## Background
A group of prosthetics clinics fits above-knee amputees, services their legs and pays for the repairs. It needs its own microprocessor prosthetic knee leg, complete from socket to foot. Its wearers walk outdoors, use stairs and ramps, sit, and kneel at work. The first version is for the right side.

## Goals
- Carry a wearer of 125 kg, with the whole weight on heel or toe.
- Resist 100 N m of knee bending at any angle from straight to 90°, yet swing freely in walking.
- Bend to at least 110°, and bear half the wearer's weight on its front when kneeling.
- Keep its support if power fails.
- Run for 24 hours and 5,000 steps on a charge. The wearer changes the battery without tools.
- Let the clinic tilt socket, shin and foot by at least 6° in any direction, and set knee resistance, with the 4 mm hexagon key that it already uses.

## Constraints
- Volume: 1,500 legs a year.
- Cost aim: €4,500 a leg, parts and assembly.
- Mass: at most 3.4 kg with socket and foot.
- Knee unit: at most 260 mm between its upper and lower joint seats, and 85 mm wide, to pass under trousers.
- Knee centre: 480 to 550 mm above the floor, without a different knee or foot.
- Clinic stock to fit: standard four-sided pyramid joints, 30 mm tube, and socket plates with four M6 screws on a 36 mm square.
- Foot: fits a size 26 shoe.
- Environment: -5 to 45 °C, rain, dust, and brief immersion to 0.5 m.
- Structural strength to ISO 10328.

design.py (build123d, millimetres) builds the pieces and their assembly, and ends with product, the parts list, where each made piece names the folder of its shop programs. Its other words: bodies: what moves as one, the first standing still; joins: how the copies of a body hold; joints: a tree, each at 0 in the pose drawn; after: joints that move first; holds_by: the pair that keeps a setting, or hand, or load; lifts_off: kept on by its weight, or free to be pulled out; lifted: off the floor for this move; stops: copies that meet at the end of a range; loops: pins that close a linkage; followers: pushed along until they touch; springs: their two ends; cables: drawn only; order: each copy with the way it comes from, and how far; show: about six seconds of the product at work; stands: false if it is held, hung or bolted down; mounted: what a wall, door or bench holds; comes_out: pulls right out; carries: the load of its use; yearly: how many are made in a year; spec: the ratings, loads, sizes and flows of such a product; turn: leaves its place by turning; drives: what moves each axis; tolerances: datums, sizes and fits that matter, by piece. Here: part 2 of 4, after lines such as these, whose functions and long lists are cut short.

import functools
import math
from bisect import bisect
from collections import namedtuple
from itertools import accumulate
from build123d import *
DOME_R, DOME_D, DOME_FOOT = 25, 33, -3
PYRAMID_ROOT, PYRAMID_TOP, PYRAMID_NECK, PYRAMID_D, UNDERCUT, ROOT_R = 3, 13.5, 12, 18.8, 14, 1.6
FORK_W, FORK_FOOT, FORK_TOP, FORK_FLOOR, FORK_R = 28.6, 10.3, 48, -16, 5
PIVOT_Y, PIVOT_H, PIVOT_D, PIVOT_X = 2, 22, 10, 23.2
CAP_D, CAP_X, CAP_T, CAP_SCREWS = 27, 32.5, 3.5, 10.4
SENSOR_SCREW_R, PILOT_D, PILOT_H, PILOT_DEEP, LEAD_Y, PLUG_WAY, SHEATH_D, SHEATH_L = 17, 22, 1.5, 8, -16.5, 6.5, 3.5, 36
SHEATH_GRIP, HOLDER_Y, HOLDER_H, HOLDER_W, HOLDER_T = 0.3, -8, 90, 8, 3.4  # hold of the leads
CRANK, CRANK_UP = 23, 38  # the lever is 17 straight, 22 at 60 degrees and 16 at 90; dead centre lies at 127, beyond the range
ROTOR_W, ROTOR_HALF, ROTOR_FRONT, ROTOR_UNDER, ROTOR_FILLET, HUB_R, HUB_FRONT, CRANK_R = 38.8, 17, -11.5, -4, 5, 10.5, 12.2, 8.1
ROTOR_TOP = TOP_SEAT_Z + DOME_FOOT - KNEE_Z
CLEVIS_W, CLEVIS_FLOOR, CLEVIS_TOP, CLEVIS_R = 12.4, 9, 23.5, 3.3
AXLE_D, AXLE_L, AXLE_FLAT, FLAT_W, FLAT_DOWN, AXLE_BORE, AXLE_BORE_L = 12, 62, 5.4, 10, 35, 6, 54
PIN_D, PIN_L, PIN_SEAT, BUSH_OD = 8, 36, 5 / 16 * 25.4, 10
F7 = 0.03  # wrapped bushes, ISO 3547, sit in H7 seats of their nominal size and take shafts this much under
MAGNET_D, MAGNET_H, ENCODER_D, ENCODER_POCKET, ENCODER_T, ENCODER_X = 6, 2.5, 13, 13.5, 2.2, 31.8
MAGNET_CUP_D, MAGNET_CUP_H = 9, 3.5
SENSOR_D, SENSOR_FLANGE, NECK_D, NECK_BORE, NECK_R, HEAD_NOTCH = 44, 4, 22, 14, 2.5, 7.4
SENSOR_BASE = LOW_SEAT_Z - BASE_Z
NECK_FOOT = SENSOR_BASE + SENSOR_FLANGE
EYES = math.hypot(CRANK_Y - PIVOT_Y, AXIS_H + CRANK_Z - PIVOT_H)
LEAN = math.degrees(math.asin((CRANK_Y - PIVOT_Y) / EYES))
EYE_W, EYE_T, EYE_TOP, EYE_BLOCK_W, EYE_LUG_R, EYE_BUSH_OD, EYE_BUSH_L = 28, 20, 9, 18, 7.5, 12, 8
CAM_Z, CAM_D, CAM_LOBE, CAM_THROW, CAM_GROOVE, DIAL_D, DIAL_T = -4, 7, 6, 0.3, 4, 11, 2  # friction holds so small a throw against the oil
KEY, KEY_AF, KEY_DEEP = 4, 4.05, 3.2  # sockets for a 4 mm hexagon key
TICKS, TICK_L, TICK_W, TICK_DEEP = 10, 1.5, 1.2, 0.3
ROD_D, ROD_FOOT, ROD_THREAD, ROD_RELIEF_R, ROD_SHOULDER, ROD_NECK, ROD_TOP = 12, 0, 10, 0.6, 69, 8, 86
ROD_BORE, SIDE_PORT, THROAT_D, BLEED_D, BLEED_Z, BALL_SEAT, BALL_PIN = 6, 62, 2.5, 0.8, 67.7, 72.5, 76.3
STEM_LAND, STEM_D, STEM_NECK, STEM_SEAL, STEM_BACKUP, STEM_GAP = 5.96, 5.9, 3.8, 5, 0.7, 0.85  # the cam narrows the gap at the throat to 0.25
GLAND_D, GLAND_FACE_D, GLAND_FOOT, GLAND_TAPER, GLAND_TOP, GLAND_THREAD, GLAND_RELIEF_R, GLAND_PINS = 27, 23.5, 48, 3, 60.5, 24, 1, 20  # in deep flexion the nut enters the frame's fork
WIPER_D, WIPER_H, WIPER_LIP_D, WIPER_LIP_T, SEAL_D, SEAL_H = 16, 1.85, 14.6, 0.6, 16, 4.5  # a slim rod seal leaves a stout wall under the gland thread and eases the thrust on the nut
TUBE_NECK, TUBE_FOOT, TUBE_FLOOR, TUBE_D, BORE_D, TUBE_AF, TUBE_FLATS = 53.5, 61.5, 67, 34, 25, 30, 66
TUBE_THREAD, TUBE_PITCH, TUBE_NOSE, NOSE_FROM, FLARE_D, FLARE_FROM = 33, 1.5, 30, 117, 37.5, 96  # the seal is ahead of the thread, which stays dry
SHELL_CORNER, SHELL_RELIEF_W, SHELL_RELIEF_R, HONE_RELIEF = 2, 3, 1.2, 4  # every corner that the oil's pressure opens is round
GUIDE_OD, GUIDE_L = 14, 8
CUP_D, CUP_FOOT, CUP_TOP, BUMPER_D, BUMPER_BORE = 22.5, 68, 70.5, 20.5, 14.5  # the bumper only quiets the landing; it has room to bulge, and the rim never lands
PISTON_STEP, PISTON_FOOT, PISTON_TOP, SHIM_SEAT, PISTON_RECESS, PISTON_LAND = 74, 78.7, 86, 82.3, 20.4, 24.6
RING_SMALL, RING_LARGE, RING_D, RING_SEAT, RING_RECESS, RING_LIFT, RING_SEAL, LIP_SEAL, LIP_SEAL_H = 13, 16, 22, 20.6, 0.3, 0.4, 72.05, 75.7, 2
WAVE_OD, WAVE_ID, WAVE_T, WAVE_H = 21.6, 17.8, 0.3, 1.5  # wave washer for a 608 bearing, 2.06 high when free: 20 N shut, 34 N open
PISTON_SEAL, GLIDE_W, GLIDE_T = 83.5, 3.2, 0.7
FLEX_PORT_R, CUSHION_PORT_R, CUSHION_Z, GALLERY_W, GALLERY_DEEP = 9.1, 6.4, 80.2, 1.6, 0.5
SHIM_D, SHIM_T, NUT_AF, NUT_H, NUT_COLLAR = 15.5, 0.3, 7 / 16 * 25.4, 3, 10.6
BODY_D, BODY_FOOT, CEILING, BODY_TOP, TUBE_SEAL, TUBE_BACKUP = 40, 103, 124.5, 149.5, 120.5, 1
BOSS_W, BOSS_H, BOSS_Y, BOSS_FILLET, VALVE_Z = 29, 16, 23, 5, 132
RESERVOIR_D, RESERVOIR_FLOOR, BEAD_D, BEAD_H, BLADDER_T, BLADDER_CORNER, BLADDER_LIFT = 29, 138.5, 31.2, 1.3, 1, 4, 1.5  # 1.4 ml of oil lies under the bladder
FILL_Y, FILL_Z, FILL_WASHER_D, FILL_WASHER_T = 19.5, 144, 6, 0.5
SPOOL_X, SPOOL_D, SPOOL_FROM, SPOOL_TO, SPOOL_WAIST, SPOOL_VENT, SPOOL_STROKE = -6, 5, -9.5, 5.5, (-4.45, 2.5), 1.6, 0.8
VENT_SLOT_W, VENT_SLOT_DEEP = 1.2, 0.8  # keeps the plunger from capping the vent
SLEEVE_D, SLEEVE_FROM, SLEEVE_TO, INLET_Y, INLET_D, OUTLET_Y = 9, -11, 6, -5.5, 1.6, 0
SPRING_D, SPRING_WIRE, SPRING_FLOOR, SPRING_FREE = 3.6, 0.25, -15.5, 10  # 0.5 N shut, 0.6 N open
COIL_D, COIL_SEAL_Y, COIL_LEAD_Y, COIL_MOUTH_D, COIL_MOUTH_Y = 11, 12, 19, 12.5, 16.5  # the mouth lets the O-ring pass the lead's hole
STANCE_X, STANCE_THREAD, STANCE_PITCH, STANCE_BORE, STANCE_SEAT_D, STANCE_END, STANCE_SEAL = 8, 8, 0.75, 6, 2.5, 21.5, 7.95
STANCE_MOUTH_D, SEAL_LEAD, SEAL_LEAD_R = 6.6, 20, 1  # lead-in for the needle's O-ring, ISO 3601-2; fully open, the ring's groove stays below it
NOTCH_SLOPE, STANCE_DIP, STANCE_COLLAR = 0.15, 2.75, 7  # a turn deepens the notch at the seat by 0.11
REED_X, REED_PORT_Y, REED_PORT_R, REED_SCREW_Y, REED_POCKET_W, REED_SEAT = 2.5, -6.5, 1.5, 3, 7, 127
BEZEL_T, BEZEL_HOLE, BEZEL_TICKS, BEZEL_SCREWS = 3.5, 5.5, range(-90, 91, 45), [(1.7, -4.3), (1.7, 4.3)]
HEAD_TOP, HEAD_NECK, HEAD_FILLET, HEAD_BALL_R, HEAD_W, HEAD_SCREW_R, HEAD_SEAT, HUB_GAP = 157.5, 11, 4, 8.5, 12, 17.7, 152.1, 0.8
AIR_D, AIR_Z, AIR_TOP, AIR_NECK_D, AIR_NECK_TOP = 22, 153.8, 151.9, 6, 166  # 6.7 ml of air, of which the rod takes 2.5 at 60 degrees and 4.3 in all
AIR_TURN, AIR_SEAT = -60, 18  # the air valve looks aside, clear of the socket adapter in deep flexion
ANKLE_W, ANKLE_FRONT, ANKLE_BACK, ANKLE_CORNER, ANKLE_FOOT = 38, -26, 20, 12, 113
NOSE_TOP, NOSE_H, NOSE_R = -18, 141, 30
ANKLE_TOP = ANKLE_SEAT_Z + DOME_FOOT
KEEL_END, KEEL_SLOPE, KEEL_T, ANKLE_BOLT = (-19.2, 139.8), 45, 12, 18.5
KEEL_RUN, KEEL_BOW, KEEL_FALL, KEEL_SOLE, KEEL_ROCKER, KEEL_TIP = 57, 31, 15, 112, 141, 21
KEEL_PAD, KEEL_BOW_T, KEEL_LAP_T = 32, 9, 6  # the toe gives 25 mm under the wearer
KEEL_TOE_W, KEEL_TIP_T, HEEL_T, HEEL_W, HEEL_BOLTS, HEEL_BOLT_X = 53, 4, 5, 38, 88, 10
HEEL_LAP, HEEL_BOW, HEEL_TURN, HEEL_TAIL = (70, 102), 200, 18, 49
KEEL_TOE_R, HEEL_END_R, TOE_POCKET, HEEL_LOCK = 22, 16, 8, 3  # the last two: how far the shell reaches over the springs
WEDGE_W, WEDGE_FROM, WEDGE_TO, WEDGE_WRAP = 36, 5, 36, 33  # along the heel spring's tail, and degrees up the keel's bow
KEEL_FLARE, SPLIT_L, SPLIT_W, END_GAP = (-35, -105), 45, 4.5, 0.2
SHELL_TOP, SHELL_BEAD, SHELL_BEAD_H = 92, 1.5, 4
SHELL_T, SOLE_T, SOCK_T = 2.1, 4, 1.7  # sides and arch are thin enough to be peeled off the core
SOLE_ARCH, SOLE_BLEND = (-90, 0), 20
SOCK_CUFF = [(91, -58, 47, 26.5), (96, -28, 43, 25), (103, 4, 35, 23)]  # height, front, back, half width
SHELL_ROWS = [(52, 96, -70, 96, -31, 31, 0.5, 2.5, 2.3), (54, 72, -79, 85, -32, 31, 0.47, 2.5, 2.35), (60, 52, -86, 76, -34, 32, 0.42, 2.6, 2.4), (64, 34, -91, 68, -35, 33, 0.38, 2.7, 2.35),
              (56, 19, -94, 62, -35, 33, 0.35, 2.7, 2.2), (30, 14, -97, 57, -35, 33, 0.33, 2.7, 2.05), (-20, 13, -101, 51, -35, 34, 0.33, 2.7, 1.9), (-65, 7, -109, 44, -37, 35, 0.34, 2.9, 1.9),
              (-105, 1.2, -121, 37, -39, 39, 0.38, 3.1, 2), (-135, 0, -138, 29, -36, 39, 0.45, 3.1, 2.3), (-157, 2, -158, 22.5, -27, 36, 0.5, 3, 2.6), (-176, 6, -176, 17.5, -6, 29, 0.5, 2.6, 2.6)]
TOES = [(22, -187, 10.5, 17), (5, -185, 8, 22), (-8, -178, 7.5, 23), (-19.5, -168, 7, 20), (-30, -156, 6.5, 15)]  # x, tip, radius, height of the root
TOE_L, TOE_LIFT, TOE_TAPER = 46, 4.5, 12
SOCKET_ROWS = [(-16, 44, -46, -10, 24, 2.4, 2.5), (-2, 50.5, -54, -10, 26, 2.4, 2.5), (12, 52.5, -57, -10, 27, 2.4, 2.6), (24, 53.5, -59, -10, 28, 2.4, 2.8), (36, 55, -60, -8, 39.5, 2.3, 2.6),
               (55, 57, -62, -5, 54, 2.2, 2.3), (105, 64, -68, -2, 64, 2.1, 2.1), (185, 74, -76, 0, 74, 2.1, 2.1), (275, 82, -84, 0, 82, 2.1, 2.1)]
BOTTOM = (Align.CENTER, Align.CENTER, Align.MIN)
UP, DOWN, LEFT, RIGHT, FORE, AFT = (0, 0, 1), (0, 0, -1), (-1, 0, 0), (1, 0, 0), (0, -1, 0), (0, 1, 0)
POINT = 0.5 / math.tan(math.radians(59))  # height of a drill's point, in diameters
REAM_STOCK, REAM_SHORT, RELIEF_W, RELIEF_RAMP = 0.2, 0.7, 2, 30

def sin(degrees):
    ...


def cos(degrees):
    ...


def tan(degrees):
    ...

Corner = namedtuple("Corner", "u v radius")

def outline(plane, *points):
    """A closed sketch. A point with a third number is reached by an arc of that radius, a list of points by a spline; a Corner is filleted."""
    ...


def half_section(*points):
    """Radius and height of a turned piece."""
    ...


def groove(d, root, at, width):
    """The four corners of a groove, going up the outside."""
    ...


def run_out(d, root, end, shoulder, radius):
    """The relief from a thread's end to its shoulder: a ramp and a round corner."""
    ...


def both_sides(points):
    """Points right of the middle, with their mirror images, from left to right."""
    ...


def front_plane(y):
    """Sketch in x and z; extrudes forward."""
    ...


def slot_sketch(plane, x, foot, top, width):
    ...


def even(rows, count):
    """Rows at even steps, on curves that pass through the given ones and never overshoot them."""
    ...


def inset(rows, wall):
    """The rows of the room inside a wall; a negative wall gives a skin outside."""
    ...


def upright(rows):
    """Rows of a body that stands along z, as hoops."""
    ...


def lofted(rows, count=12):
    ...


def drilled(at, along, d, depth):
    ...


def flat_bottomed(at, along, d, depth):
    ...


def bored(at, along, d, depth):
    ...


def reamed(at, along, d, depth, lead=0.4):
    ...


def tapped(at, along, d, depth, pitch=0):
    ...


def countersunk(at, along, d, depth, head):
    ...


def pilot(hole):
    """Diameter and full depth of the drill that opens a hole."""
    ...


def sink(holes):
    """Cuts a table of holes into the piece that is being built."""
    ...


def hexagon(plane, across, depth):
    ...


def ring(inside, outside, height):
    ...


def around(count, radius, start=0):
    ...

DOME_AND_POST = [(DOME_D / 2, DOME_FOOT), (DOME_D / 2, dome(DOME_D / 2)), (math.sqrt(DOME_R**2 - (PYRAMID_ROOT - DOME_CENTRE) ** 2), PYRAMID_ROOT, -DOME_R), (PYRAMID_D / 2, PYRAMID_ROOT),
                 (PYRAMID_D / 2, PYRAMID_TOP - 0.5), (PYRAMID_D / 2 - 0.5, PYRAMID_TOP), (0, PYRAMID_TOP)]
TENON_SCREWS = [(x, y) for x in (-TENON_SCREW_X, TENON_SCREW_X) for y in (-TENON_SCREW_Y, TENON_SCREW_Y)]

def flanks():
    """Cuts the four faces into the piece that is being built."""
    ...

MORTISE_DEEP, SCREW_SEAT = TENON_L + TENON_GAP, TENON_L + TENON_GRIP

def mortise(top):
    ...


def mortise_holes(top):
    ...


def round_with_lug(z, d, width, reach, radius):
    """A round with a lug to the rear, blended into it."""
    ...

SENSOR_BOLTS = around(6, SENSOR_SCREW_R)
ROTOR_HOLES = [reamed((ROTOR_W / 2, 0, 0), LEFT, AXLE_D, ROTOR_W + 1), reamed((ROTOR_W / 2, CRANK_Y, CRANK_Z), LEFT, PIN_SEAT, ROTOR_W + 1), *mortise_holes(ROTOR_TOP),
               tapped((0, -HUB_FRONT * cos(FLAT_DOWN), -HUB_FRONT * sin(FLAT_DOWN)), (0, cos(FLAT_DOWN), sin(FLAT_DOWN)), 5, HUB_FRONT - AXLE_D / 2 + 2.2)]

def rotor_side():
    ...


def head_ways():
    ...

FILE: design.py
def clevis():
    with BuildSketch(front_plane(CLEVIS_FLOOR)) as sketch:
        with Locations((0, CLEVIS_TOP)):
            RectangleRounded(CLEVIS_W, 50, CLEVIS_R, align=(Align.CENTER, Align.MAX))
    return sketch.sketch


def make_rotor():
    with BuildPart() as rotor:
        extrude(rotor_side(), ROTOR_W / 2, both=True)
        extrude(clevis(), -30, mode=Mode.SUBTRACT)
        extrude(mortise(ROTOR_TOP), -MORTISE_DEEP, mode=Mode.SUBTRACT)
        extrude(head_ways(), -30, mode=Mode.SUBTRACT)
        sink(ROTOR_HOLES)
    return rotor.part


AXLE_FIT, JOURNAL_D, GLUE_PLAY = AXLE_D - F7, PIN_D - F7, 0.1
AXLE_CORE = drilled((0, 0, -AXLE_L / 2), UP, AXLE_BORE, AXLE_BORE_L)


def axle_section():
    r, end, pocket = AXLE_FIT / 2, AXLE_L / 2, (MAGNET_CUP_D + GLUE_PLAY) / 2
    return half_section((0, -end), (r - 0.6, -end), (r, 0.6 - end), (r, end - 0.6), (r - 0.6, end), (pocket, end), (pocket, end - MAGNET_CUP_H), (0, end - MAGNET_CUP_H))


def make_knee_axle():
    with BuildPart() as axle:
        revolve(axle_section(), Axis.Z)
        with Locations((0, -AXLE_FLAT, 0)):
            Box(AXLE_D, 2, FLAT_W, align=(Align.CENTER, Align.MAX, Align.CENTER), mode=Mode.SUBTRACT)
        sink([AXLE_CORE])
    return axle.part


def make_upper_pin():
    with BuildPart() as pin:
        Cylinder(JOURNAL_D / 2, PIN_L, align=BOTTOM)
        chamfer(pin.edges().filter_by(GeomType.CIRCLE), 0.6)
    return pin.part


def make_magnet_carrier():
    """Keeps the steel axle from shorting the magnet's field."""
    r, pocket, floor = MAGNET_CUP_D / 2, (MAGNET_D + GLUE_PLAY) / 2, MAGNET_CUP_H - MAGNET_H
    with BuildPart() as carrier:
        revolve(half_section((0, 0), (r, 0), (r, MAGNET_CUP_H - 0.3), (r - 0.3, MAGNET_CUP_H), (pocket, MAGNET_CUP_H), (pocket, floor), (0, floor)), Axis.Z)
    return carrier.part


CAP_HOLES = [hole for y in (-CAP_SCREWS, CAP_SCREWS) for hole in (flat_bottomed((0, y, CAP_T), DOWN, 4.1, 2.2), drilled((0, y, CAP_T - 2.2), DOWN, 2.3, CAP_T - 2))]


def axle_cap_section():
    pocket, floor = ENCODER_POCKET / 2, ENCODER_X + ENCODER_T - CAP_X
    return half_section((pocket, 0), (CAP_D / 2, 0), (CAP_D / 2, CAP_T - 0.5), (CAP_D / 2 - 0.5, CAP_T), (0, CAP_T), (0, floor), (pocket, floor))


def make_axle_cap():
    with BuildPart() as cap:
        revolve(axle_cap_section(), Axis.Z)
        sink(CAP_HOLES)
    return cap.part


PIVOT_TIP = EYE_W / 2 - EYE_BUSH_L + 0.3
PIVOT_JOURNAL, PIVOT_FIT = PIVOT_D - F7, PIVOT_D + 0.02
PIVOT_PULLER = tapped((0, 0, PIVOT_X), DOWN, 5, 5)


def pivot_section():
    journal, seat = PIVOT_JOURNAL / 2, PIVOT_FIT / 2
    return half_section((0, PIVOT_TIP), (journal - 0.5, PIVOT_TIP), (journal, PIVOT_TIP + 0.5), (journal, EYE_W / 2), (seat, FORK_W / 2), (seat, PIVOT_X - 0.2), (seat - 0.2, PIVOT_X), (0, PIVOT_X))


def make_pivot_pin():
    """Pressed into the frame, with no step where it bends: 140 MPa at the cylinder's 6.4 kN. The thread in its end takes a puller."""
    with BuildPart() as pin:
        revolve(pivot_section(), Axis.Z)
        sink([PIVOT_PULLER])
    return pin.part


def key_hole(top):
    """The pilot of a hexagon socket, with room for the chips."""
    return drilled((0, 0, top), DOWN, KEY, KEY_DEEP + 0.6)


SENSOR_HOLES = [drilled((0, 0, SENSOR_BASE - PILOT_H), UP, NECK_BORE, PILOT_H + DOME_FOOT - NECK_R - SENSOR_BASE), drilled((0, LEAD_Y, SENSOR_BASE), UP, SHEATH_D - SHEATH_GRIP, SENSOR_FLANGE + 0.5),
                *(drilled((x, y, NECK_FOOT), DOWN, 4.3, SENSOR_FLANGE + 0.5) for x, y in SENSOR_BOLTS)]
NECK = [(NECK_D / 2 + NECK_R, NECK_FOOT), (NECK_D / 2, NECK_FOOT + NECK_R, NECK_R), (NECK_D / 2, DOME_FOOT - NECK_R), (NECK_D / 2 + NECK_R, DOME_FOOT, NECK_R)]


def sensor_section():
    r, end = PILOT_D / 2 - 0.03, SENSOR_BASE - PILOT_H
    return half_section((0, end), (r - 0.4, end), (r, end + 0.4), (r, SENSOR_BASE), (SENSOR_D / 2, SENSOR_BASE), (SENSOR_D / 2, NECK_FOOT - 0.5), (SENSOR_D / 2 - 0.5, NECK_FOOT), *NECK, *DOME_AND_POST)


def make_load_sensor():
    """The plain neck is the flexure: 190 MPa with the wearer on the toe."""
    with BuildPart() as sensor:
        revolve(sensor_section(), Axis.Z)
        with Locations(*((x, y, DOME_FOOT) for x, y in SENSOR_BOLTS)):  # the screws' heads pass the dome
            Cylinder(HEAD_NOTCH / 2, PYRAMID_ROOT - DOME_FOOT, align=BOTTOM, mode=Mode.SUBTRACT)
        sink(SENSOR_HOLES)
        flanks()
    return sensor.part


# ================================================================ cylinder: rod and what it carries
EYE_HOLES = [*(bored((side * EYE_W / 2, 0, 0), (-side, 0, 0), EYE_BUSH_OD, EYE_BUSH_L) for side in (1, -1)), reamed((0, EYE_T / 2, CAM_Z), FORE, CAM_D, EYE_T + 1),
             tapped((0, 0, EYE_TOP), DOWN, ROD_THREAD, EYE_TOP - ROD_FOOT + 1.6, 1)]


def eye_block():
    with BuildSketch(Plane.YZ) as sketch:
        Rectangle(EYE_T, 2 * EYE_TOP)
    return sketch.sketch


def eye_lug():
    """Round below, to rock in the fork's corners."""
    return outline(Plane.YZ, (EYE_T / 2, EYE_TOP), (-EYE_T / 2, EYE_TOP), (-EYE_LUG_R, 0), (EYE_LUG_R, 0, -EYE_LUG_R))


def make_lower_eye():
    with BuildPart() as eye:
        extrude(eye_block(), EYE_BLOCK_W / 2, both=True)
        extrude(eye_lug(), EYE_W / 2, both=True)
        sink(EYE_HOLES)
    return eye.part


CAM_FIT, CAM_TOP, CAM_SEAL, CAM_END = CAM_D - 0.04, EYE_T / 2 + DIAL_T, -7.5, -EYE_T / 2 - 2.2
CLIP_GROOVE, CLIP_D, CLIP_T, CLIP_AT = 5, 11, 0.7, -EYE_T / 2 - 0.55  # DIN 6799


def cam_section():
    d = CAM_FIT
    return half_section((0, CAM_END), (d / 2 - 0.4, CAM_END), (d / 2, CAM_END + 0.4), *groove(d, CLIP_GROOVE, CLIP_AT, CLIP_T + 0.2), *groove(d, CAM_D - 1.6, CAM_SEAL, 1.3), (d / 2, EYE_T / 2),
                        (DIAL_D / 2, EYE_T / 2), (DIAL_D / 2, CAM_TOP), (0, CAM_TOP))


def make_extension_cam():
    with BuildPart() as cam:
        revolve(cam_section(), Axis.Z)
        with BuildSketch():
            Circle(CAM_D)
            with Locations((0, CAM_THROW)):
                Circle(CAM_LOBE / 2, mode=Mode.SUBTRACT)
        extrude(amount=CAM_GROOVE / 2, both=True, mode=Mode.SUBTRACT)
        with BuildSketch(Plane.XY.offset(CAM_TOP)):
            with PolarLocations(DIAL_D / 2, TICKS):
                SlotCenterToCenter(2 * TICK_L, TICK_W)
        extrude(amount=-TICK_DEEP, mode=Mode.SUBTRACT)
        sink([key_hole(CAM_TOP)])
        hexagon(Plane.XY.offset(CAM_TOP), KEY_AF, KEY_DEEP)
    return cam.part


STEM_FOOT, STEM_GROOVE, STEM_LAND_TOP = CAM_Z + CAM_LOBE / 2 - CAM_THROW, ROD_BORE - 1.6, STEM_SEAL + 2
THROAT_EDGE = SIDE_PORT + 0.5 + REAM_SHORT + POINT * (ROD_BORE - REAM_STOCK - THROAT_D)


def make_extension_stem():
    land, r, neck, apex = STEM_LAND / 2, STEM_D / 2, STEM_NECK / 2, THROAT_EDGE - STEM_GAP + THROAT_D / 2
    with BuildPart() as stem:
        revolve(half_section((0, STEM_FOOT), (1.5, STEM_FOOT), (1.8, STEM_FOOT + 0.3), (1.8, ROD_FOOT + 0.5), (land, ROD_FOOT + 1.7), *groove(STEM_LAND, STEM_GROOVE, STEM_SEAL - STEM_BACKUP / 2, 1.3 + STEM_BACKUP), (land, STEM_LAND_TOP),
                             (r, STEM_LAND_TOP), (r, SIDE_PORT - 4), (neck, SIDE_PORT - 2.5), (neck, apex - neck), (0.75, apex - 0.75), (0, apex - 0.75)), Axis.Z)
    return stem.part


ROD_FIT, NUT_PITCH = ROD_D - 0.04, 0.75
ROD_BORES = [reamed((0, 0, ROD_FOOT), UP, ROD_BORE, SIDE_PORT + 0.5 - ROD_FOOT, 0.5), drilled((0, 0, ROD_TOP), DOWN, 4, ROD_TOP - BALL_SEAT), drilled((0, 0, BALL_SEAT), DOWN, THROAT_D, BALL_SEAT - SIDE_PORT - 1.5)]
# Near full extension the bushing covers the side ports, and only the bleed hole and the piston's shims pass oil.
ROD_HOLES = [drilled((0, ROD_D / 2, SIDE_PORT), FORE, 2, ROD_D + 0.5), drilled((0, ROD_D / 2, BLEED_Z), FORE, BLEED_D, ROD_D / 2), drilled((ROD_NECK / 2, 0, BALL_PIN), LEFT, 1.5, ROD_NECK + 0.5)]


def rod_section():
    r, thread, neck = ROD_FIT / 2, ROD_THREAD / 2, ROD_NECK / 2
    return half_section((0, ROD_FOOT), (thread - 0.7, ROD_FOOT), (thread, ROD_FOOT + 0.7), *run_out(ROD_THREAD, ROD_THREAD - 1.3, EYE_TOP - RELIEF_W, EYE_TOP, ROD_RELIEF_R), (r - 0.25, EYE_TOP), (r, EYE_TOP + 1),
                        (r, ROD_SHOULDER), (neck, ROD_SHOULDER), (neck, ROD_TOP - 0.5), (neck - 0.5, ROD_TOP), (0, ROD_TOP))


def make_piston_rod():
    with BuildPart() as rod:
        revolve(rod_section(), Axis.Z)
        sink(ROD_BORES + ROD_HOLES)
        hexagon(Plane.XY.offset(ROD_TOP), KEY_AF, KEY_DEEP)  # holds the rod while nut and eye are tightened
    return rod.part


SLIP_R = ROD_NECK / 2 + 0.05


def make_bumper_cup():
    with BuildPart() as cup:
        revolve(half_section((SLIP_R, ROD_SHOULDER), (BUMPER_D / 2, ROD_SHOULDER), (BUMPER_D / 2, CUP_FOOT), (CUP_D / 2, CUP_FOOT), (CUP_D / 2, CUP_TOP - 0.3), (CUP_D / 2 - 0.3, CUP_TOP), (SLIP_R, CUP_TOP)), Axis.Z)
    return cup.part


BUMPER_FIT, BUMPER_T = BUMPER_D + 0.3, ROD_SHOULDER - TUBE_FLOOR


def make_extension_bumper():
    return ring(BUMPER_BORE, BUMPER_FIT, BUMPER_T)


PISTON_HOLES = [*(drilled((x, y, SHIM_SEAT), DOWN, 2, SHIM_SEAT - PISTON_FOOT + 0.3) for x, y in around(3, FLEX_PORT_R, 60)),
                *(drilled((x, y, SHIM_SEAT), DOWN, 1.5, SHIM_SEAT - CUSHION_Z + 0.3) for x, y in around(3, CUSHION_PORT_R)),
                *(drilled((x * 11.5, y * 11.5, CUSHION_Z), (-x, -y, 0), 1.5, 11.5 - CUSHION_PORT_R) for x, y in around(3, 1))]


GLIDE_BORE, GLIDE_GROOVE = BORE_D - 2 * GLIDE_T, GLIDE_W + 0.1


def piston_section():
    """Only the glide band touches the bore. It lies on the two shoulders of its groove, with an O-ring under its middle."""
    small, large, d = RING_SMALL - 0.06, RING_LARGE - 0.06, PISTON_LAND
    band = groove(d, GLIDE_BORE, PISTON_SEAL, GLIDE_GROOVE)
    return half_section((SLIP_R, CUP_TOP), (small / 2 - 0.3, CUP_TOP), (small / 2, CUP_TOP + 0.3), *groove(small, RING_SMALL - 1.7, RING_SEAL, 1.3), (small / 2, PISTON_STEP), (large / 2 - 0.3, PISTON_STEP),
                        (large / 2, PISTON_STEP + 0.3), *groove(large, RING_SMALL, LIP_SEAL + LIP_SEAL_H / 2 + 0.1, LIP_SEAL_H + 0.2), (large / 2, PISTON_FOOT), (11.5, PISTON_FOOT), (11.5, CUSHION_Z + 0.8),
                        (d / 2, CUSHION_Z + 0.8), *band[:2], *groove(GLIDE_BORE, GLIDE_BORE - 1.6, PISTON_SEAL, 1.3), *band[2:], (d / 2, PISTON_TOP - 0.3), (d / 2 - 0.3, PISTON_TOP),
                        (PISTON_RECESS / 2, PISTON_TOP), (PISTON_RECESS / 2, SHIM_SEAT), (SLIP_R, SHIM_SEAT))


def make_piston():
    with BuildPart() as piston:
        revolve(piston_section(), Axis.Z)
        with BuildSketch(Plane.XY.offset(SHIM_SEAT)):  # the gallery spreads the oil under the shims
            Circle(CUSHION_PORT_R + GALLERY_W / 2)
            Circle(CUSHION_PORT_R - GALLERY_W / 2, mode=Mode.SUBTRACT)
        extrude(amount=-GALLERY_DEEP, mode=Mode.SUBTRACT)
        sink(PISTON_HOLES)
    return piston.part


RING_FOOT, RING_SPIGOT = CUP_TOP + RING_LIFT, WAVE_ID - 0.3


def make_swing_valve_ring():
    """A wave spring shuts it, helped by the air's pressure on the step between its two seals; flexion opens it by the oil in its recess.
    The upper seal has a lip, which lets out whatever seeps into the pocket behind the step."""
    foot, seat, step, recess, spigot = RING_FOOT, CUP_TOP + WAVE_H, PISTON_STEP - 0.5, PISTON_FOOT - RING_RECESS, RING_SPIGOT / 2
    with BuildPart() as valve:
        revolve(half_section((RING_SMALL / 2, foot), (spigot, foot), (spigot, seat), (RING_D / 2, seat), (RING_D / 2, PISTON_FOOT), (RING_SEAT / 2, PISTON_FOOT), (RING_SEAT / 2, recess),
                             (RING_LARGE / 2 + 0.3, recess), (RING_LARGE / 2, recess - 0.4), (RING_LARGE / 2, step), (RING_SMALL / 2 + 0.3, step), (RING_SMALL / 2, step - 0.4)), Axis.Z)
    return valve.part


def make_cushion_shim():
    return ring(ROD_NECK + 0.2, SHIM_D, SHIM_T)


def nut_section():
    return half_section((ROD_NECK / 2, 0), (NUT_COLLAR / 2, 0), (NUT_COLLAR / 2, 0.5), (NUT_AF / 2, 0.5), (NUT_AF / 2 + 1, 1.1), (NUT_AF / 2 + 1, NUT_H), (ROD_NECK / 2, NUT_H))


def make_piston_nut():
    with BuildPart() as nut:
        revolve(nut_section(), Axis.Z)
        with BuildSketch():
            RegularPolygon(NUT_AF / 2, 6, major_radius=False)
        extrude(amount=NUT_H, mode=Mode.INTERSECT)
    return nut.part


# ================================================================ cylinder: tube, valve body and head
TUBE_TOP, TUBE_GROOVE, THREAD_FROM, THREAD_TO = CEILING - 0.3, TUBE_NOSE - 2.4, BODY_FOOT + SHELL_RELIEF_W, NOSE_FROM - SHELL_RELIEF_W


def tube_section():
    neck, nose, thread, guide = GLAND_THREAD / 2, TUBE_NOSE - 0.04, TUBE_THREAD / 2, TUBE_FLOOR - GUIDE_L - 0.3
    r, flare, seat = TUBE_D / 2, FLARE_D / 2, GUIDE_OD / 2
    return half_section((SEAL_D / 2 + 0.3, TUBE_NECK), (neck - 0.8, TUBE_NECK), (neck, TUBE_NECK + 0.8), *run_out(GLAND_THREAD, GLAND_THREAD - 1.3, TUBE_FOOT - RELIEF_W, TUBE_FOOT, ROD_RELIEF_R),
                        (r - 2, TUBE_FOOT), (r, TUBE_FOOT + 2), (r, FLARE_FROM - flare + r), (flare, FLARE_FROM), (flare, BODY_FOOT),
                        *run_out(TUBE_THREAD, TUBE_THREAD - 1.3 * TUBE_PITCH, THREAD_FROM, BODY_FOOT, SHELL_RELIEF_R)[::-1], (thread, THREAD_TO), (nose / 2, THREAD_TO + 2),
                        *groove(nose, TUBE_GROOVE, TUBE_SEAL - TUBE_BACKUP / 2, 2 + TUBE_BACKUP), (nose / 2, TUBE_TOP - 1.7), (nose / 2 - 1.1, TUBE_TOP), (BORE_D / 2 + 0.4, TUBE_TOP), (BORE_D / 2, TUBE_TOP - 1.2),
                        *run_out(BORE_D, BORE_D + 0.3, TUBE_FLOOR + HONE_RELIEF, TUBE_FLOOR, SHELL_CORNER), (seat, TUBE_FLOOR), (seat, guide + 0.3), (seat + 0.3, guide), Corner(SEAL_D / 2, guide, 0.5), (SEAL_D / 2, TUBE_NECK + 1))

def make_cylinder_tube():
    with BuildPart() as tube:
        revolve(tube_section(), Axis.Z)
        with Locations((TUBE_AF / 2 + 5, 0, TUBE_FOOT), (-TUBE_AF / 2 - 5, 0, TUBE_FOOT)):  # spanner flats
            Box(10, TUBE_D, TUBE_FLATS - TUBE_FOOT, align=BOTTOM, mode=Mode.SUBTRACT)
    return tube.part


WIPER_FOOT = GLAND_FOOT + WIPER_LIP_T
GLAND_HOLES = [drilled((x, 0, GLAND_FOOT), UP, 2, 1.6) for x in (-GLAND_PINS / 2, GLAND_PINS / 2)]  # for a pin spanner


def gland_section():
    r, hole = GLAND_D / 2, ROD_D / 2 + 0.1
    return half_section((WIPER_LIP_D / 2, GLAND_FOOT), (GLAND_FACE_D / 2, GLAND_FOOT), (r, GLAND_FOOT + GLAND_TAPER), (r, GLAND_TOP - 0.4), (r - 0.4, GLAND_TOP), (GLAND_THREAD / 2, GLAND_TOP),
                        *run_out(GLAND_THREAD, GLAND_THREAD + 0.2, TUBE_NECK + RELIEF_W, TUBE_NECK, GLAND_RELIEF_R), (hole, TUBE_NECK), (hole, WIPER_FOOT + WIPER_H),
                        (WIPER_D / 2, WIPER_FOOT + WIPER_H), (WIPER_D / 2, WIPER_FOOT), (WIPER_LIP_D / 2, WIPER_FOOT))


def make_gland_nut():
    with BuildPart() as nut:
        revolve(gland_section(), Axis.Z)
        sink(GLAND_HOLES)
    return nut.part


BOSS_FOOT, COLLAR_D, SKIRT_RELIEF_D = VALVE_Z - BOSS_H / 2, 55, TUBE_THREAD + 0.3
STANCE_BORE_END, STANCE_TAP = 3.7, tapped((STANCE_X, BOSS_Y, VALVE_Z), FORE, STANCE_THREAD, 10.5, STANCE_PITCH)
STANCE_SEAT_Y = STANCE_BORE_END - REAM_SHORT - POINT * (STANCE_BORE - REAM_STOCK - STANCE_SEAT_D)
HEAD_SCREWS = around(6, HEAD_SCREW_R)
BODY_HOLES = [flat_bottomed((SPOOL_X, BOSS_Y, VALVE_Z), FORE, COIL_MOUTH_D, BOSS_Y - COIL_MOUTH_Y),
              bored((SPOOL_X, COIL_MOUTH_Y, VALVE_Z), FORE, COIL_D, COIL_MOUTH_Y - SLEEVE_TO + 0.5), bored((SPOOL_X, SLEEVE_TO - 0.5, VALVE_Z), FORE, SLEEVE_D, SLEEVE_TO - 0.5 - SLEEVE_FROM),
              flat_bottomed((SPOOL_X, SLEEVE_FROM, VALVE_Z), FORE, 4, SLEEVE_FROM - SPRING_FLOOR),
              STANCE_TAP, reamed((STANCE_X, BOSS_Y, VALVE_Z), FORE, STANCE_BORE, BOSS_Y - STANCE_BORE_END, 0),
              reamed((STANCE_X, STANCE_BORE_END, VALVE_Z), FORE, STANCE_SEAT_D, 4.6, 0), *(tapped((x, BOSS_Y, VALVE_Z + z), FORE, 2, 5.3) for x, z in BEZEL_SCREWS),
              drilled((SPOOL_X, INLET_Y, CEILING), UP, 3, 4), drilled((STANCE_X, -1.5, CEILING), UP, 1.5, VALVE_Z - CEILING),  # from the main chamber
              tapped((REED_X, REED_SCREW_Y, REED_SEAT), UP, 2, 4.4),
              drilled((SPOOL_X, OUTLET_Y, RESERVOIR_FLOOR), DOWN, 3, 3), drilled((STANCE_X, 4.5, RESERVOIR_FLOOR), DOWN, 2, 4.5),  # to the reservoir
              *(drilled((REED_X + x, REED_PORT_Y + y, RESERVOIR_FLOOR), DOWN, 2, RESERVOIR_FLOOR - REED_SEAT + 0.3) for x, y in around(3, REED_PORT_R)),  # small, for the reed to bridge
              flat_bottomed((0, FILL_Y + 1, FILL_Z), FORE, FILL_WASHER_D + 0.5, 1), tapped((0, FILL_Y, FILL_Z), FORE, 3, FILL_Y - RESERVOIR_D / 2 + 1.2),  # fill port
              drilled((-BOSS_W / 2, COIL_LEAD_Y, VALVE_Z), RIGHT, SHEATH_D - SHEATH_GRIP, 4), *(tapped((x, y, BODY_TOP), DOWN, 2.5, 6.2) for x, y in HEAD_SCREWS)]


def valve_body_section():
    r, nose = BODY_D / 2, TUBE_NOSE / 2
    return half_section((TUBE_THREAD / 2, BODY_FOOT), (r - 0.4, BODY_FOOT), (r, BODY_FOOT + 0.4), (r, BOSS_FOOT), (COLLAR_D / 2, BOSS_FOOT), (COLLAR_D / 2, BOSS_FOOT + BOSS_H), (r, BOSS_FOOT + BOSS_H),
                        (r, BODY_TOP - 0.4), (r - 0.4, BODY_TOP), (BEAD_D / 2, BODY_TOP), (BEAD_D / 2, BODY_TOP - BEAD_H), (RESERVOIR_D / 2, BODY_TOP - BEAD_H), Corner(RESERVOIR_D / 2, RESERVOIR_FLOOR, SHELL_CORNER),
                        (0, RESERVOIR_FLOOR), (0, CEILING), Corner(nose, CEILING, SHELL_CORNER), (nose, NOSE_FROM + 1.1), (nose + 0.35, NOSE_FROM),
                        *run_out(TUBE_THREAD, SKIRT_RELIEF_D, THREAD_TO, NOSE_FROM, SHELL_RELIEF_R)[::-1])


def reed_pocket():
    return slot_sketch(Plane.XY.offset(REED_SEAT), REED_X, REED_PORT_Y - REED_POCKET_W / 2, REED_SCREW_Y + REED_POCKET_W / 2, REED_POCKET_W)


def boss_plan():
    return round_with_lug(0, BODY_D + 0.3, BOSS_W, BOSS_Y, BOSS_FILLET)  # the mill stays off the turned skirt


def stance_shoulder(d):
    """Where the cone under the needle's thread has this diameter."""
    core, depth = pilot(STANCE_TAP)
    return BOSS_Y - depth - POINT * (core - d)


STANCE_AXIS = Axis((STANCE_X, 0, VALVE_Z), AFT)
LEAD_FOOT = stance_shoulder(STANCE_MOUTH_D) - (STANCE_MOUTH_D - STANCE_BORE) / 2 / tan(SEAL_LEAD)


def stance_mouth():
    """A cone, blended into the bore, closes the O-ring gently as the needle is screwed in."""
    r, top = STANCE_BORE / 2, stance_shoulder(STANCE_COLLAR)
    return outline(Plane(STANCE_AXIS.position, x_dir=RIGHT, z_dir=UP), (0, STANCE_SEAL), (r, STANCE_SEAL), Corner(r, LEAD_FOOT, SEAL_LEAD_R), (r + (top - LEAD_FOOT) * tan(SEAL_LEAD), top), (0, top))


def make_valve_body():
    with BuildPart() as body:
        revolve(valve_body_section(), Axis.Z)
        with BuildSketch(Plane.XY.offset(BOSS_FOOT)):
            Circle(COLLAR_D)
            add(boss_plan(), mode=Mode.SUBTRACT)
        extrude(amount=BOSS_H, mode=Mode.SUBTRACT)
        extrude(reed_pocket(), CEILING - REED_SEAT, mode=Mode.SUBTRACT)
        sink(BODY_HOLES)
        revolve(stance_mouth(), STANCE_AXIS, mode=Mode.SUBTRACT)
    return body.part


def make_reed_valve():
    length = REED_SCREW_Y - REED_PORT_Y
    with BuildPart() as reed:
        with BuildSketch():
            with Locations((0, 0), (0, -length)):
                Circle(REED_POCKET_W / 2 - 0.4)
            Rectangle(2, length, align=(Align.CENTER, Align.MAX))
            Circle(1.1, mode=Mode.SUBTRACT)
        extrude(amount=SHIM_T)
    return reed.part


SLEEVE_FIT, SPOOL_FIT = SLEEVE_D + 0.01, SPOOL_D - 0.018  # pressing into the steel body closes the sleeve's bore by 0.005
SLEEVE_HOLES = [drilled((x * 3.8, y * 3.8, z), (-x, -y, 0), d, 2) for z, d in ((INLET_Y, INLET_D), (OUTLET_Y, 2)) for x, y in around(3, 1, 90)]


def sleeve_section():
    r = SLEEVE_FIT / 2
    return half_section((SPOOL_D / 2, SLEEVE_FROM), (r - 0.5, SLEEVE_FROM), (r, SLEEVE_FROM + 0.8), *groove(SLEEVE_FIT, 7.6, INLET_Y, 2), *groove(SLEEVE_FIT, 7.6, OUTLET_Y, 2.5), (r, SLEEVE_TO),
                        (SPOOL_D / 2 + 0.3, SLEEVE_TO), (SPOOL_D / 2, SLEEVE_TO - 0.3))


def make_spool_sleeve():
    with BuildPart() as sleeve:
        revolve(sleeve_section(), Axis.Z)
        sink(SLEEVE_HOLES)
    return sleeve.part


SPOOL_NECK = 3.4
SPOOL_DRAIN = drilled((SPOOL_NECK / 2, 0, OUTLET_Y), LEFT, 1.2, SPOOL_NECK + 0.3)  # both ends stand at the reservoir's pressure


def spool_section():
    r = SPOOL_FIT / 2
    return half_section((SPOOL_VENT / 2, SPOOL_FROM), (r - 0.2, SPOOL_FROM), (r, SPOOL_FROM + 0.2), *groove(SPOOL_FIT, SPOOL_NECK, sum(SPOOL_WAIST) / 2, SPOOL_WAIST[1] - SPOOL_WAIST[0]),
                        (r, SPOOL_TO - 0.2), (r - 0.2, SPOOL_TO), (SPOOL_VENT / 2, SPOOL_TO))


def make_valve_spool():
    with BuildPart() as spool:
        revolve(spool_section(), Axis.Z)
        sink([SPOOL_DRAIN])
        with Locations((0, 0, SPOOL_TO - VENT_SLOT_DEEP)):
            Box(2 * SPOOL_D, VENT_SLOT_W, VENT_SLOT_DEEP, align=BOTTOM, mode=Mode.SUBTRACT)
    return spool.part


SPRING_L = SPOOL_FROM - SPRING_FLOOR


def make_spool_spring():
    return ring(SPRING_D - 2 * SPRING_WIRE, SPRING_D, SPRING_L)


# The needle is drawn one turn open. Its pin fills the seat, and the oil passes a V-notch, a short orifice that heeds viscosity little.
# Its collar stops in the body just as the notch runs out.
STANCE_THREAD_FROM, STANCE_SHUT = STANCE_END - 7, STANCE_SEAT_Y + STANCE_PITCH
NEEDLE_D, NEEDLE_TIP, NEEDLE_ROOT, NOTCH_END = STANCE_SEAT_D - 0.01, STANCE_SHUT - STANCE_DIP, STANCE_SHUT + 3.6, STANCE_SHUT - 0.05
STANCE_STOP = stance_shoulder(STANCE_COLLAR) + STANCE_PITCH


def stance_section():
    pin, tip, root, d, collar, thread = NEEDLE_D / 2, NEEDLE_TIP, NEEDLE_ROOT, STANCE_BORE - 0.06, STANCE_COLLAR / 2, STANCE_THREAD / 2
    return half_section((0, tip), (pin - 0.2, tip), (pin, tip + 0.2), (pin, root), (d / 2 - 0.3, root), (d / 2, root + 0.3), *groove(d, STANCE_BORE - 1.6, STANCE_SEAL, 1.3), (d / 2, STANCE_STOP), (collar, STANCE_STOP),
                        (collar, STANCE_THREAD_FROM), (thread, STANCE_THREAD_FROM + 0.5), (thread, STANCE_END - 0.5), (thread - 0.5, STANCE_END), (0, STANCE_END))


def make_stance_needle():
    with BuildPart() as needle:
        revolve(stance_section(), Axis.Z)
        notch = outline(Plane((NEEDLE_D / 2, 0, NOTCH_END), x_dir=AFT, z_dir=(NOTCH_SLOPE, 0, 1)), (0, 0), (-1, -1), (1, -1))
        extrude(notch, STANCE_DIP + 1, dir=(-NOTCH_SLOPE, 0, -1), mode=Mode.SUBTRACT)
        sink([key_hole(STANCE_END)])
        hexagon(Plane.XY.offset(STANCE_END), KEY_AF, KEY_DEEP)
    return needle.part


BEZEL_HOLES = [drilled((STANCE_X, 0, BEZEL_T), DOWN, BEZEL_HOLE, BEZEL_T + 0.2),
               *(hole for x, z in BEZEL_SCREWS for hole in (flat_bottomed((x, -z, BEZEL_T), DOWN, 4.1, 2), drilled((x, -z, BEZEL_T - 2), DOWN, 2.3, BEZEL_T - 1.8)))]


def bezel_plan():
    with BuildSketch() as sketch:
        RectangleRounded(BOSS_W, BOSS_H, 2.5)
    return sketch.sketch


def make_stance_bezel():
    """Holds the solenoid in against the oil, and the needle from coming out."""
    with BuildPart() as bezel:
        extrude(bezel_plan(), BEZEL_T)
        with BuildSketch(Plane.XY.offset(BEZEL_T)):
            for turn in BEZEL_TICKS:
                with Locations((STANCE_X + BEZEL_HOLE / 2 * cos(turn), BEZEL_HOLE / 2 * sin(turn))):
                    SlotCenterToCenter(2 * TICK_L, TICK_W, rotation=turn)
        extrude(amount=-TICK_DEEP, mode=Mode.SUBTRACT)
        sink(BEZEL_HOLES)
    return bezel.part


def make_bladder():
    r, foot, corner = RESERVOIR_D / 2 - 0.1, RESERVOIR_FLOOR + BLADDER_LIFT, BLADDER_CORNER
    inside = r - BLADDER_T
    with BuildPart() as bladder:
        revolve(half_section((0, foot), (r - corner, foot), (r, foot + corner, -corner), (r, BODY_TOP - BEAD_H), (BEAD_D / 2 - 0.3, BODY_TOP - BEAD_H), (BEAD_D / 2 - 0.3, BODY_TOP + 0.3), (inside, BODY_TOP + 0.3),
                             (inside, foot + corner), (r - corner, foot + BLADDER_T, corner - BLADDER_T), (0, foot + BLADDER_T)), Axis.Z)
    return bladder.part


AIR_THREAD, AIR_STEM, AIR_WAY = 5, 4, (-sin(AIR_TURN), cos(AIR_TURN), 0)
AIR_FACE = Plane(Vector(AIR_WAY) * AIR_SEAT + (0, 0, AIR_Z), x_dir=(cos(AIR_TURN), sin(AIR_TURN), 0), z_dir=AIR_WAY)
HEAD_HOLES = [reamed((HEAD_W / 2, 0, EYES), LEFT, BUSH_OD, HEAD_W + 1), *(drilled((x, y, BODY_TOP), UP, 2.7, HEAD_SEAT - BODY_TOP + 0.3) for x, y in HEAD_SCREWS),
              tapped(tuple(AIR_FACE.origin), tuple(-AIR_FACE.z_dir), AIR_THREAD, AIR_STEM + 0.8, 0.5),
              drilled(tuple(AIR_FACE.origin + (0, 0, 1.4)), tuple(-AIR_FACE.z_dir), 1.5, AIR_SEAT - AIR_NECK_D + 2)]  # comes out high in the roof, where it is little stressed
HUB_Y, HUB_Z = -CRANK * cos(CRANK_UP + LEAN), EYES - CRANK * sin(CRANK_UP + LEAN)


def head_section():
    r, neck = BODY_D / 2, HEAD_NECK / 2
    return half_section((AIR_D / 2 + 0.4, BODY_TOP), (r - 0.4, BODY_TOP), (r, BODY_TOP + 0.4), (r, HEAD_TOP - 0.8), (r - 0.8, HEAD_TOP), Corner(neck, HEAD_TOP, HEAD_FILLET),
                        (neck, EYES - HEAD_BALL_R + 1), (HEAD_BALL_R * cos(40), EYES - HEAD_BALL_R * sin(40)), (HEAD_BALL_R, EYES, -HEAD_BALL_R), (0, EYES + HEAD_BALL_R, -HEAD_BALL_R),
                        (0, AIR_NECK_TOP + POINT * AIR_NECK_D), (AIR_NECK_D / 2, AIR_NECK_TOP), (AIR_NECK_D / 2, AIR_TOP + POINT * (AIR_D - AIR_NECK_D)), (AIR_D / 2, AIR_TOP), (AIR_D / 2, BODY_TOP + 1))


def head_pockets():
    """Room for the screws' heads."""
    with BuildSketch(Plane.XY.offset(HEAD_SEAT)) as sketch:
        with PolarLocations(HEAD_SCREW_R + 3.8, len(HEAD_SCREWS)):
            SlotCenterToCenter(6, 6.8)
    return sketch.sketch


def hub_way():
    """Room for the rotor's hub when the knee is straight."""
    with BuildSketch(Plane.YZ) as sketch:
        SlotCenterPoint((HUB_Y - HUB_R, HUB_Z), (HUB_Y, HUB_Z), 2 * (HUB_R + HUB_GAP))
    return sketch.sketch


def make_cylinder_head():
    with BuildPart() as head:
        revolve(head_section(), Axis.Z)
        with Locations((HEAD_W / 2 + 5, 0, EYES), (-HEAD_W / 2 - 5, 0, EYES)):
            Box(10, 30, 2 * HEAD_BALL_R + 2, mode=Mode.SUBTRACT)
        extrude(head_pockets(), 10, mode=Mode.SUBTRACT)
        extrude(hub_way(), BODY_D, both=True, mode=Mode.SUBTRACT)
        with Locations(AIR_FACE):  # seat of the air valve
            Box(BODY_D, 12, 4, align=BOTTOM, mode=Mode.SUBTRACT)
        sink(HEAD_HOLES)
    return head.part


AIR_HEX, AIR_STUB, AIR_CAP_D, AIR_CAP_L = 1.6, 3.6, 7.5, 5.6
AIR_CAP_HOLE = tapped((0, 0, 0), UP, AIR_THREAD, AIR_STUB + 0.1, 0.5)


def air_cap_section():
    r = AIR_CAP_D / 2
    return half_section((0, 0), (r, 0), (r, AIR_CAP_L), (r - 0.6, AIR_CAP_L + 1.4), (0, AIR_CAP_L + 1.4))


def make_air_cap():
    with BuildPart() as cap:
        revolve(air_cap_section(), Axis.Z)
        sink([AIR_CAP_HOLE])
    return cap.part


# ================================================================ foot
def travel(start, heading, *moves):
    """Stations (y, z, heading) along straights (a length) and bows (radius, degrees)."""
    stations = [(*start, heading)]
    for move in moves:
        y, z, heading = stations[-1]
        if isinstance(move, tuple):
            chord, middle = 2 * move[0] * abs(sin(move[1] / 2)), heading + move[1] / 2
            stations.append((y + chord * cos(middle), z + chord * sin(middle), heading + move[1]))
        else:
            stations.append((y + move * cos(heading), z + move * sin(heading), heading))
    return stations


def beside(station, left, on=0):
    y, z, heading = station
    return y - left * sin(heading) + on * cos(heading), z + left * cos(heading) + on * sin(heading)


KEEL = travel(KEEL_END, -KEEL_SLOPE, KEEL_RUN, (KEEL_BOW, KEEL_SLOPE + KEEL_FALL - 180), KEEL_SOLE, (KEEL_ROCKER, -KEEL_FALL - 3), KEEL_TIP - 15)
KEEL_NORMAL = (0, sin(KEEL_SLOPE), cos(KEEL_SLOPE))
SOLE_NORMAL = (0, -sin(KEEL_FALL), cos(KEEL_FALL))
KEEL_SEAT = (0, *beside(KEEL[0], -KEEL_T / 2, ANKLE_BOLT))
HEEL_SEATS = [(x, *beside(KEEL[2], KEEL_T / 2 + HEEL_T, HEEL_BOLTS)) for x in (-HEEL_BOLT_X, HEEL_BOLT_X)]
KEEL_HOLES = [drilled(KEEL_SEAT, KEEL_NORMAL, 10.5, KEEL_T + 0.5), *(drilled((x, *beside(KEEL[2], KEEL_T / 2, HEEL_BOLTS)), SOLE_NORMAL, 6.4, KEEL_LAP_T + 0.5) for x, _, _ in HEEL_SEATS)]
HEEL_HOLES = [countersunk(at, SOLE_NORMAL, 6.4, HEEL_T + 0.5, 13.4) for at in HEEL_SEATS]
HEEL = travel(beside(KEEL[2], KEEL_T / 2, HEEL_LAP[1]), KEEL_FALL, HEEL_LAP[1] - HEEL_LAP[0], (HEEL_BOW, -HEEL_TURN), HEEL_TAIL)
TOE_Y, HEEL_Y = KEEL[5][0] + 0.5, HEEL[3][0] - 0.5


def ankle_plan(z):
    with BuildSketch(Plane.XY.offset(z)) as sketch:
        with Locations((0, (ANKLE_FRONT + ANKLE_BACK) / 2)):
            RectangleRounded(ANKLE_W, ANKLE_BACK - ANKLE_FRONT, ANKLE_CORNER)
    return sketch.sketch


def keel_side():
    half = KEEL_T / 2
    bow, lap = half - KEEL_BOW_T, half - KEEL_LAP_T
    return outline(Plane.YZ, beside(KEEL[0], half), beside(KEEL[1], half), (*beside(KEEL[2], half), KEEL_BOW + half), beside(KEEL[3], half), (*beside(KEEL[4], half), KEEL_ROCKER + half), beside(KEEL[5], half),
                   beside(KEEL[5], half - KEEL_TIP_T), (*beside(KEEL[3], lap), -KEEL_ROCKER - 2 * KEEL_T), beside(KEEL[2], lap, HEEL_LAP[0]), beside(KEEL[2], bow), (*beside(KEEL[1], bow), -KEEL_BOW - bow),
                   beside(KEEL[0], -half, KEEL_PAD), beside(KEEL[0], -half))


def toe_split():
    with BuildSketch() as sketch:
        with Locations((0, TOE_Y)):
            SlotOverall(2 * SPLIT_L, SPLIT_W, rotation=90)
    return sketch.sketch


def make_keel():
    """Carbon and epoxy, bought with its heel spring as a rated pair."""
    with BuildPart() as keel:
        extrude(keel_side(), KEEL_TOE_W, both=True)
        with BuildSketch() as plan:
            Polygon(*both_sides([(KEEL_TOE_W / 2, TOE_Y), (KEEL_TOE_W / 2, KEEL_FLARE[1]), (ANKLE_W / 2, KEEL_FLARE[0]), (ANKLE_W / 2, 50)]), align=None)
            fillet(plan.vertices().group_by(Axis.Y)[0], KEEL_TOE_R)
            add(toe_split(), mode=Mode.SUBTRACT)
        extrude(amount=160, mode=Mode.INTERSECT)
        with BuildSketch(Plane.XY.offset(ANKLE_FOOT)):  # its end is flush with the ankle body
            Rectangle(60, 40, align=(Align.CENTER, Align.MAX))
            add(ankle_plan(0), mode=Mode.SUBTRACT)
        extrude(amount=40, mode=Mode.SUBTRACT)
        sink(KEEL_HOLES)
    return keel.part


def heel_side():
    return outline(Plane.YZ, beside(HEEL[0], 0), beside(HEEL[1], 0), (*beside(HEEL[2], 0), HEEL_BOW), beside(HEEL[3], 0), beside(HEEL[3], -HEEL_T), beside(HEEL[2], -HEEL_T),
                   (*beside(HEEL[1], -HEEL_T), HEEL_T - HEEL_BOW), beside(HEEL[0], -HEEL_T))


def heel_plan():
    with BuildSketch() as sketch:
        with Locations((0, HEEL_Y)):
            RectangleRounded(HEEL_W + 0.2, 200, HEEL_END_R, align=(Align.CENTER, Align.MAX))
    return sketch.sketch


def make_heel_spring():
    with BuildPart() as heel:
        extrude(heel_side(), HEEL_W / 2, both=True)
        extrude(heel_plan(), 60, mode=Mode.INTERSECT)
        sink(HEEL_HOLES)
    return heel.part


def make_heel_wedge():
    """Takes the heel's load up into the keel's bow."""
    half = KEEL_T / 2
    bow = travel(KEEL[2][:2], KEEL_FALL, (KEEL_BOW, WEDGE_WRAP))[1]
    side = outline(Plane.YZ, beside(HEEL[2], 0, WEDGE_FROM), beside(HEEL[2], 0, WEDGE_TO), beside(bow, -half), (*beside(KEEL[2], half), KEEL_BOW + half), beside(KEEL[2], half, 8))
    with BuildPart() as wedge:
        extrude(side, WEDGE_W / 2, both=True)
    return wedge.part


ANKLE_SEAT_AT = (0, *beside(KEEL[0], KEEL_T / 2, ANKLE_BOLT))
ANKLE_HOLES = [tapped(ANKLE_SEAT_AT, KEEL_NORMAL, 10, 18.4), *mortise_holes(ANKLE_TOP), *(flat_bottomed((x, y, ANKLE_FOOT), UP, 9, ANKLE_TOP - SCREW_SEAT - ANKLE_FOOT) for x, y in TENON_SCREWS)]


def make_ankle_body():
    half = KEEL_T / 2
    with BuildPart() as ankle:
        extrude(ankle_plan(ANKLE_FOOT), ANKLE_TOP - ANKLE_FOOT)
        nose = outline(Plane.YZ, (ANKLE_FRONT, NOSE_H), (NOSE_TOP, ANKLE_TOP, NOSE_R), (ANKLE_FRONT - 5, ANKLE_TOP), (ANKLE_FRONT - 5, NOSE_H))
        extrude(nose, ANKLE_W, both=True, mode=Mode.SUBTRACT)
        seat = outline(Plane.YZ, beside(KEEL[0], -half, -30), beside(KEEL[0], -half, -END_GAP), beside(KEEL[0], half, -END_GAP), beside(KEEL[0], half, 70), beside(KEEL[0], -50, 70), beside(KEEL[0], -50, -30))
        extrude(seat, ANKLE_W, both=True, mode=Mode.SUBTRACT)
        extrude(mortise(ANKLE_TOP), -MORTISE_DEEP, mode=Mode.SUBTRACT)
        sink(ANKLE_HOLES)
    return ankle.part


def foot_rows(wall=0):
    """Inside the wall, the sole is thicker under the heel and the ball of the foot."""
    heel, sole = SHELL_ROWS[2][1], SHELL_ROWS[4][1]
    rows = inset(even(SHELL_ROWS, 22), wall)
    shares = [min((heel - z) / (heel - sole), max(SOLE_ARCH[0] - y, y - SOLE_ARCH[1]) / SOLE_BLEND, 1) for y, z, *_ in rows]
    return [[y, z + bool(wall) * (SOLE_T - SHELL_T) * max(share, 0), *rest] for (y, z, *rest), share in zip(rows, shares)]


def toe(r, length):
    tip, middle = r - 1.3, length + 1.3
    section = half_section((0, 0), (r + 0.5, 0), (r, length - 7), (tip * cos(TOE_TAPER), middle + tip * sin(TOE_TAPER)), (0, middle + tip, -tip))
    return Solid.revolve(section.face(), 360, Axis.Z)


def rim_bead(top):
    """The rolled edge of the shell's opening."""
    spots = [top.outer_wire() @ (k / 40) for k in range(40)]
    outward = [(spots[k - 1] - spots[(k + 1) % 40]).cross(Vector(UP)).normalized() for k in range(40)]
    way = math.copysign(1, outward[0].dot(spots[0] - top.center()))
    laps = [(0.3, 0), (0.9, 0.2), (1, 0.5), (0.9, 0.8), (0.3, 1)]  # shares of its width and height
    return Solid.make_loft([Wire([Edge.make_spline([spot + normal * (way * SHELL_BEAD * out) + Vector(DOWN) * (SHELL_BEAD_H * down) for spot, normal in zip(spots, outward)], periodic=True)]) for out, down in laps])


@functools.cache
def foot_form():
    body = lofted(foot_rows(), 16)
    with BuildPart() as foot:
        add(body)
        split(bisect_by=Plane.XY.offset(SHELL_TOP), keep=Keep.BOTTOM)
        add(rim_bead(foot.faces().filter_by(GeomType.PLANE).sort_by(Axis.Z)[-1]))
        for x, tip, r, root in TOES:
            end, start = Vector(x, tip + r, r + TOE_LIFT - (r - 6.5) / 3), Vector(0.88 * x, tip + TOE_L + r, root)
            add(Plane(start, x_dir=(start - end).cross(Vector(1, 0, 0)), z_dir=end - start) * toe(r, (end - start).length))
    return foot.part


def shell_seats(lining):
    """The toe pocket, and the lip that snaps over the heel spring, with a lining of this thickness."""
    gap = SOCK_T - lining
    with BuildPart() as seats:
        with Locations((0, TOE_Y + TOE_POCKET + lining, -5)):
            Box(100, 40, 50, align=(Align.CENTER, Align.MAX, Align.MIN))
        with BuildSketch(Plane.XY.offset(beside(KEEL[5], KEEL_T / 2 - KEEL_TIP_T)[1] + 1.1 + gap)):
            with Locations((0, TOE_Y - gap)):
                RectangleRounded(KEEL_TOE_W + 2 * gap, 100, KEEL_TOE_R + gap, align=(Align.CENTER, Align.MIN))
        extrude(amount=-30, mode=Mode.SUBTRACT)
        y, z = HEEL_Y - HEEL_LOCK - lining, HEEL[3][1] + 0.2 + gap
        extrude(outline(Plane.YZ, (y, z), (y + 25, z), (y + 25, z + 20 + 2 * lining), (y, z + 1.5 + 2 * lining)), 50, both=True)
    return seats.part


@functools.cache
def foot_room():
    form, seats = lofted(foot_rows(SHELL_T)[:-1], 16), shell_seats(0)
    with BuildPart() as room:
        add(form)
        add(seats, mode=Mode.SUBTRACT)
    return room.part


def make_foot_shell():
    form, room = foot_form(), foot_room()
    with BuildPart() as shell:
        add(form)
        add(room, mode=Mode.SUBTRACT)
    return shell.part


def sock_form(lining):
    cuff = [(back - lining, h, front + lining, h, lining - half, half - lining, 0.5, 2.6, 2.6) for h, front, back, half in SOCK_CUFF[::-1]]
    rows = foot_rows(SHELL_T + lining)[1:-1]
    return lofted(even([*cuff, rows[0]], 7), 16).fuse(lofted(rows, 16), glue=True).cut(shell_seats(lining))


def make_sock():
    """Knitted, bought; it lines the shell and closes round the keel."""
    outer, inner = sock_form(0.03), sock_form(SOCK_T)
    with BuildPart() as sock:
        add(outer)
        add(inner, mode=Mode.SUBTRACT)
    return sock.part


# ================================================================ socket
@functools.cache
def socket_form(wall=0):
    return lofted(inset(even(upright(SOCKET_ROWS), 20), wall), 8)
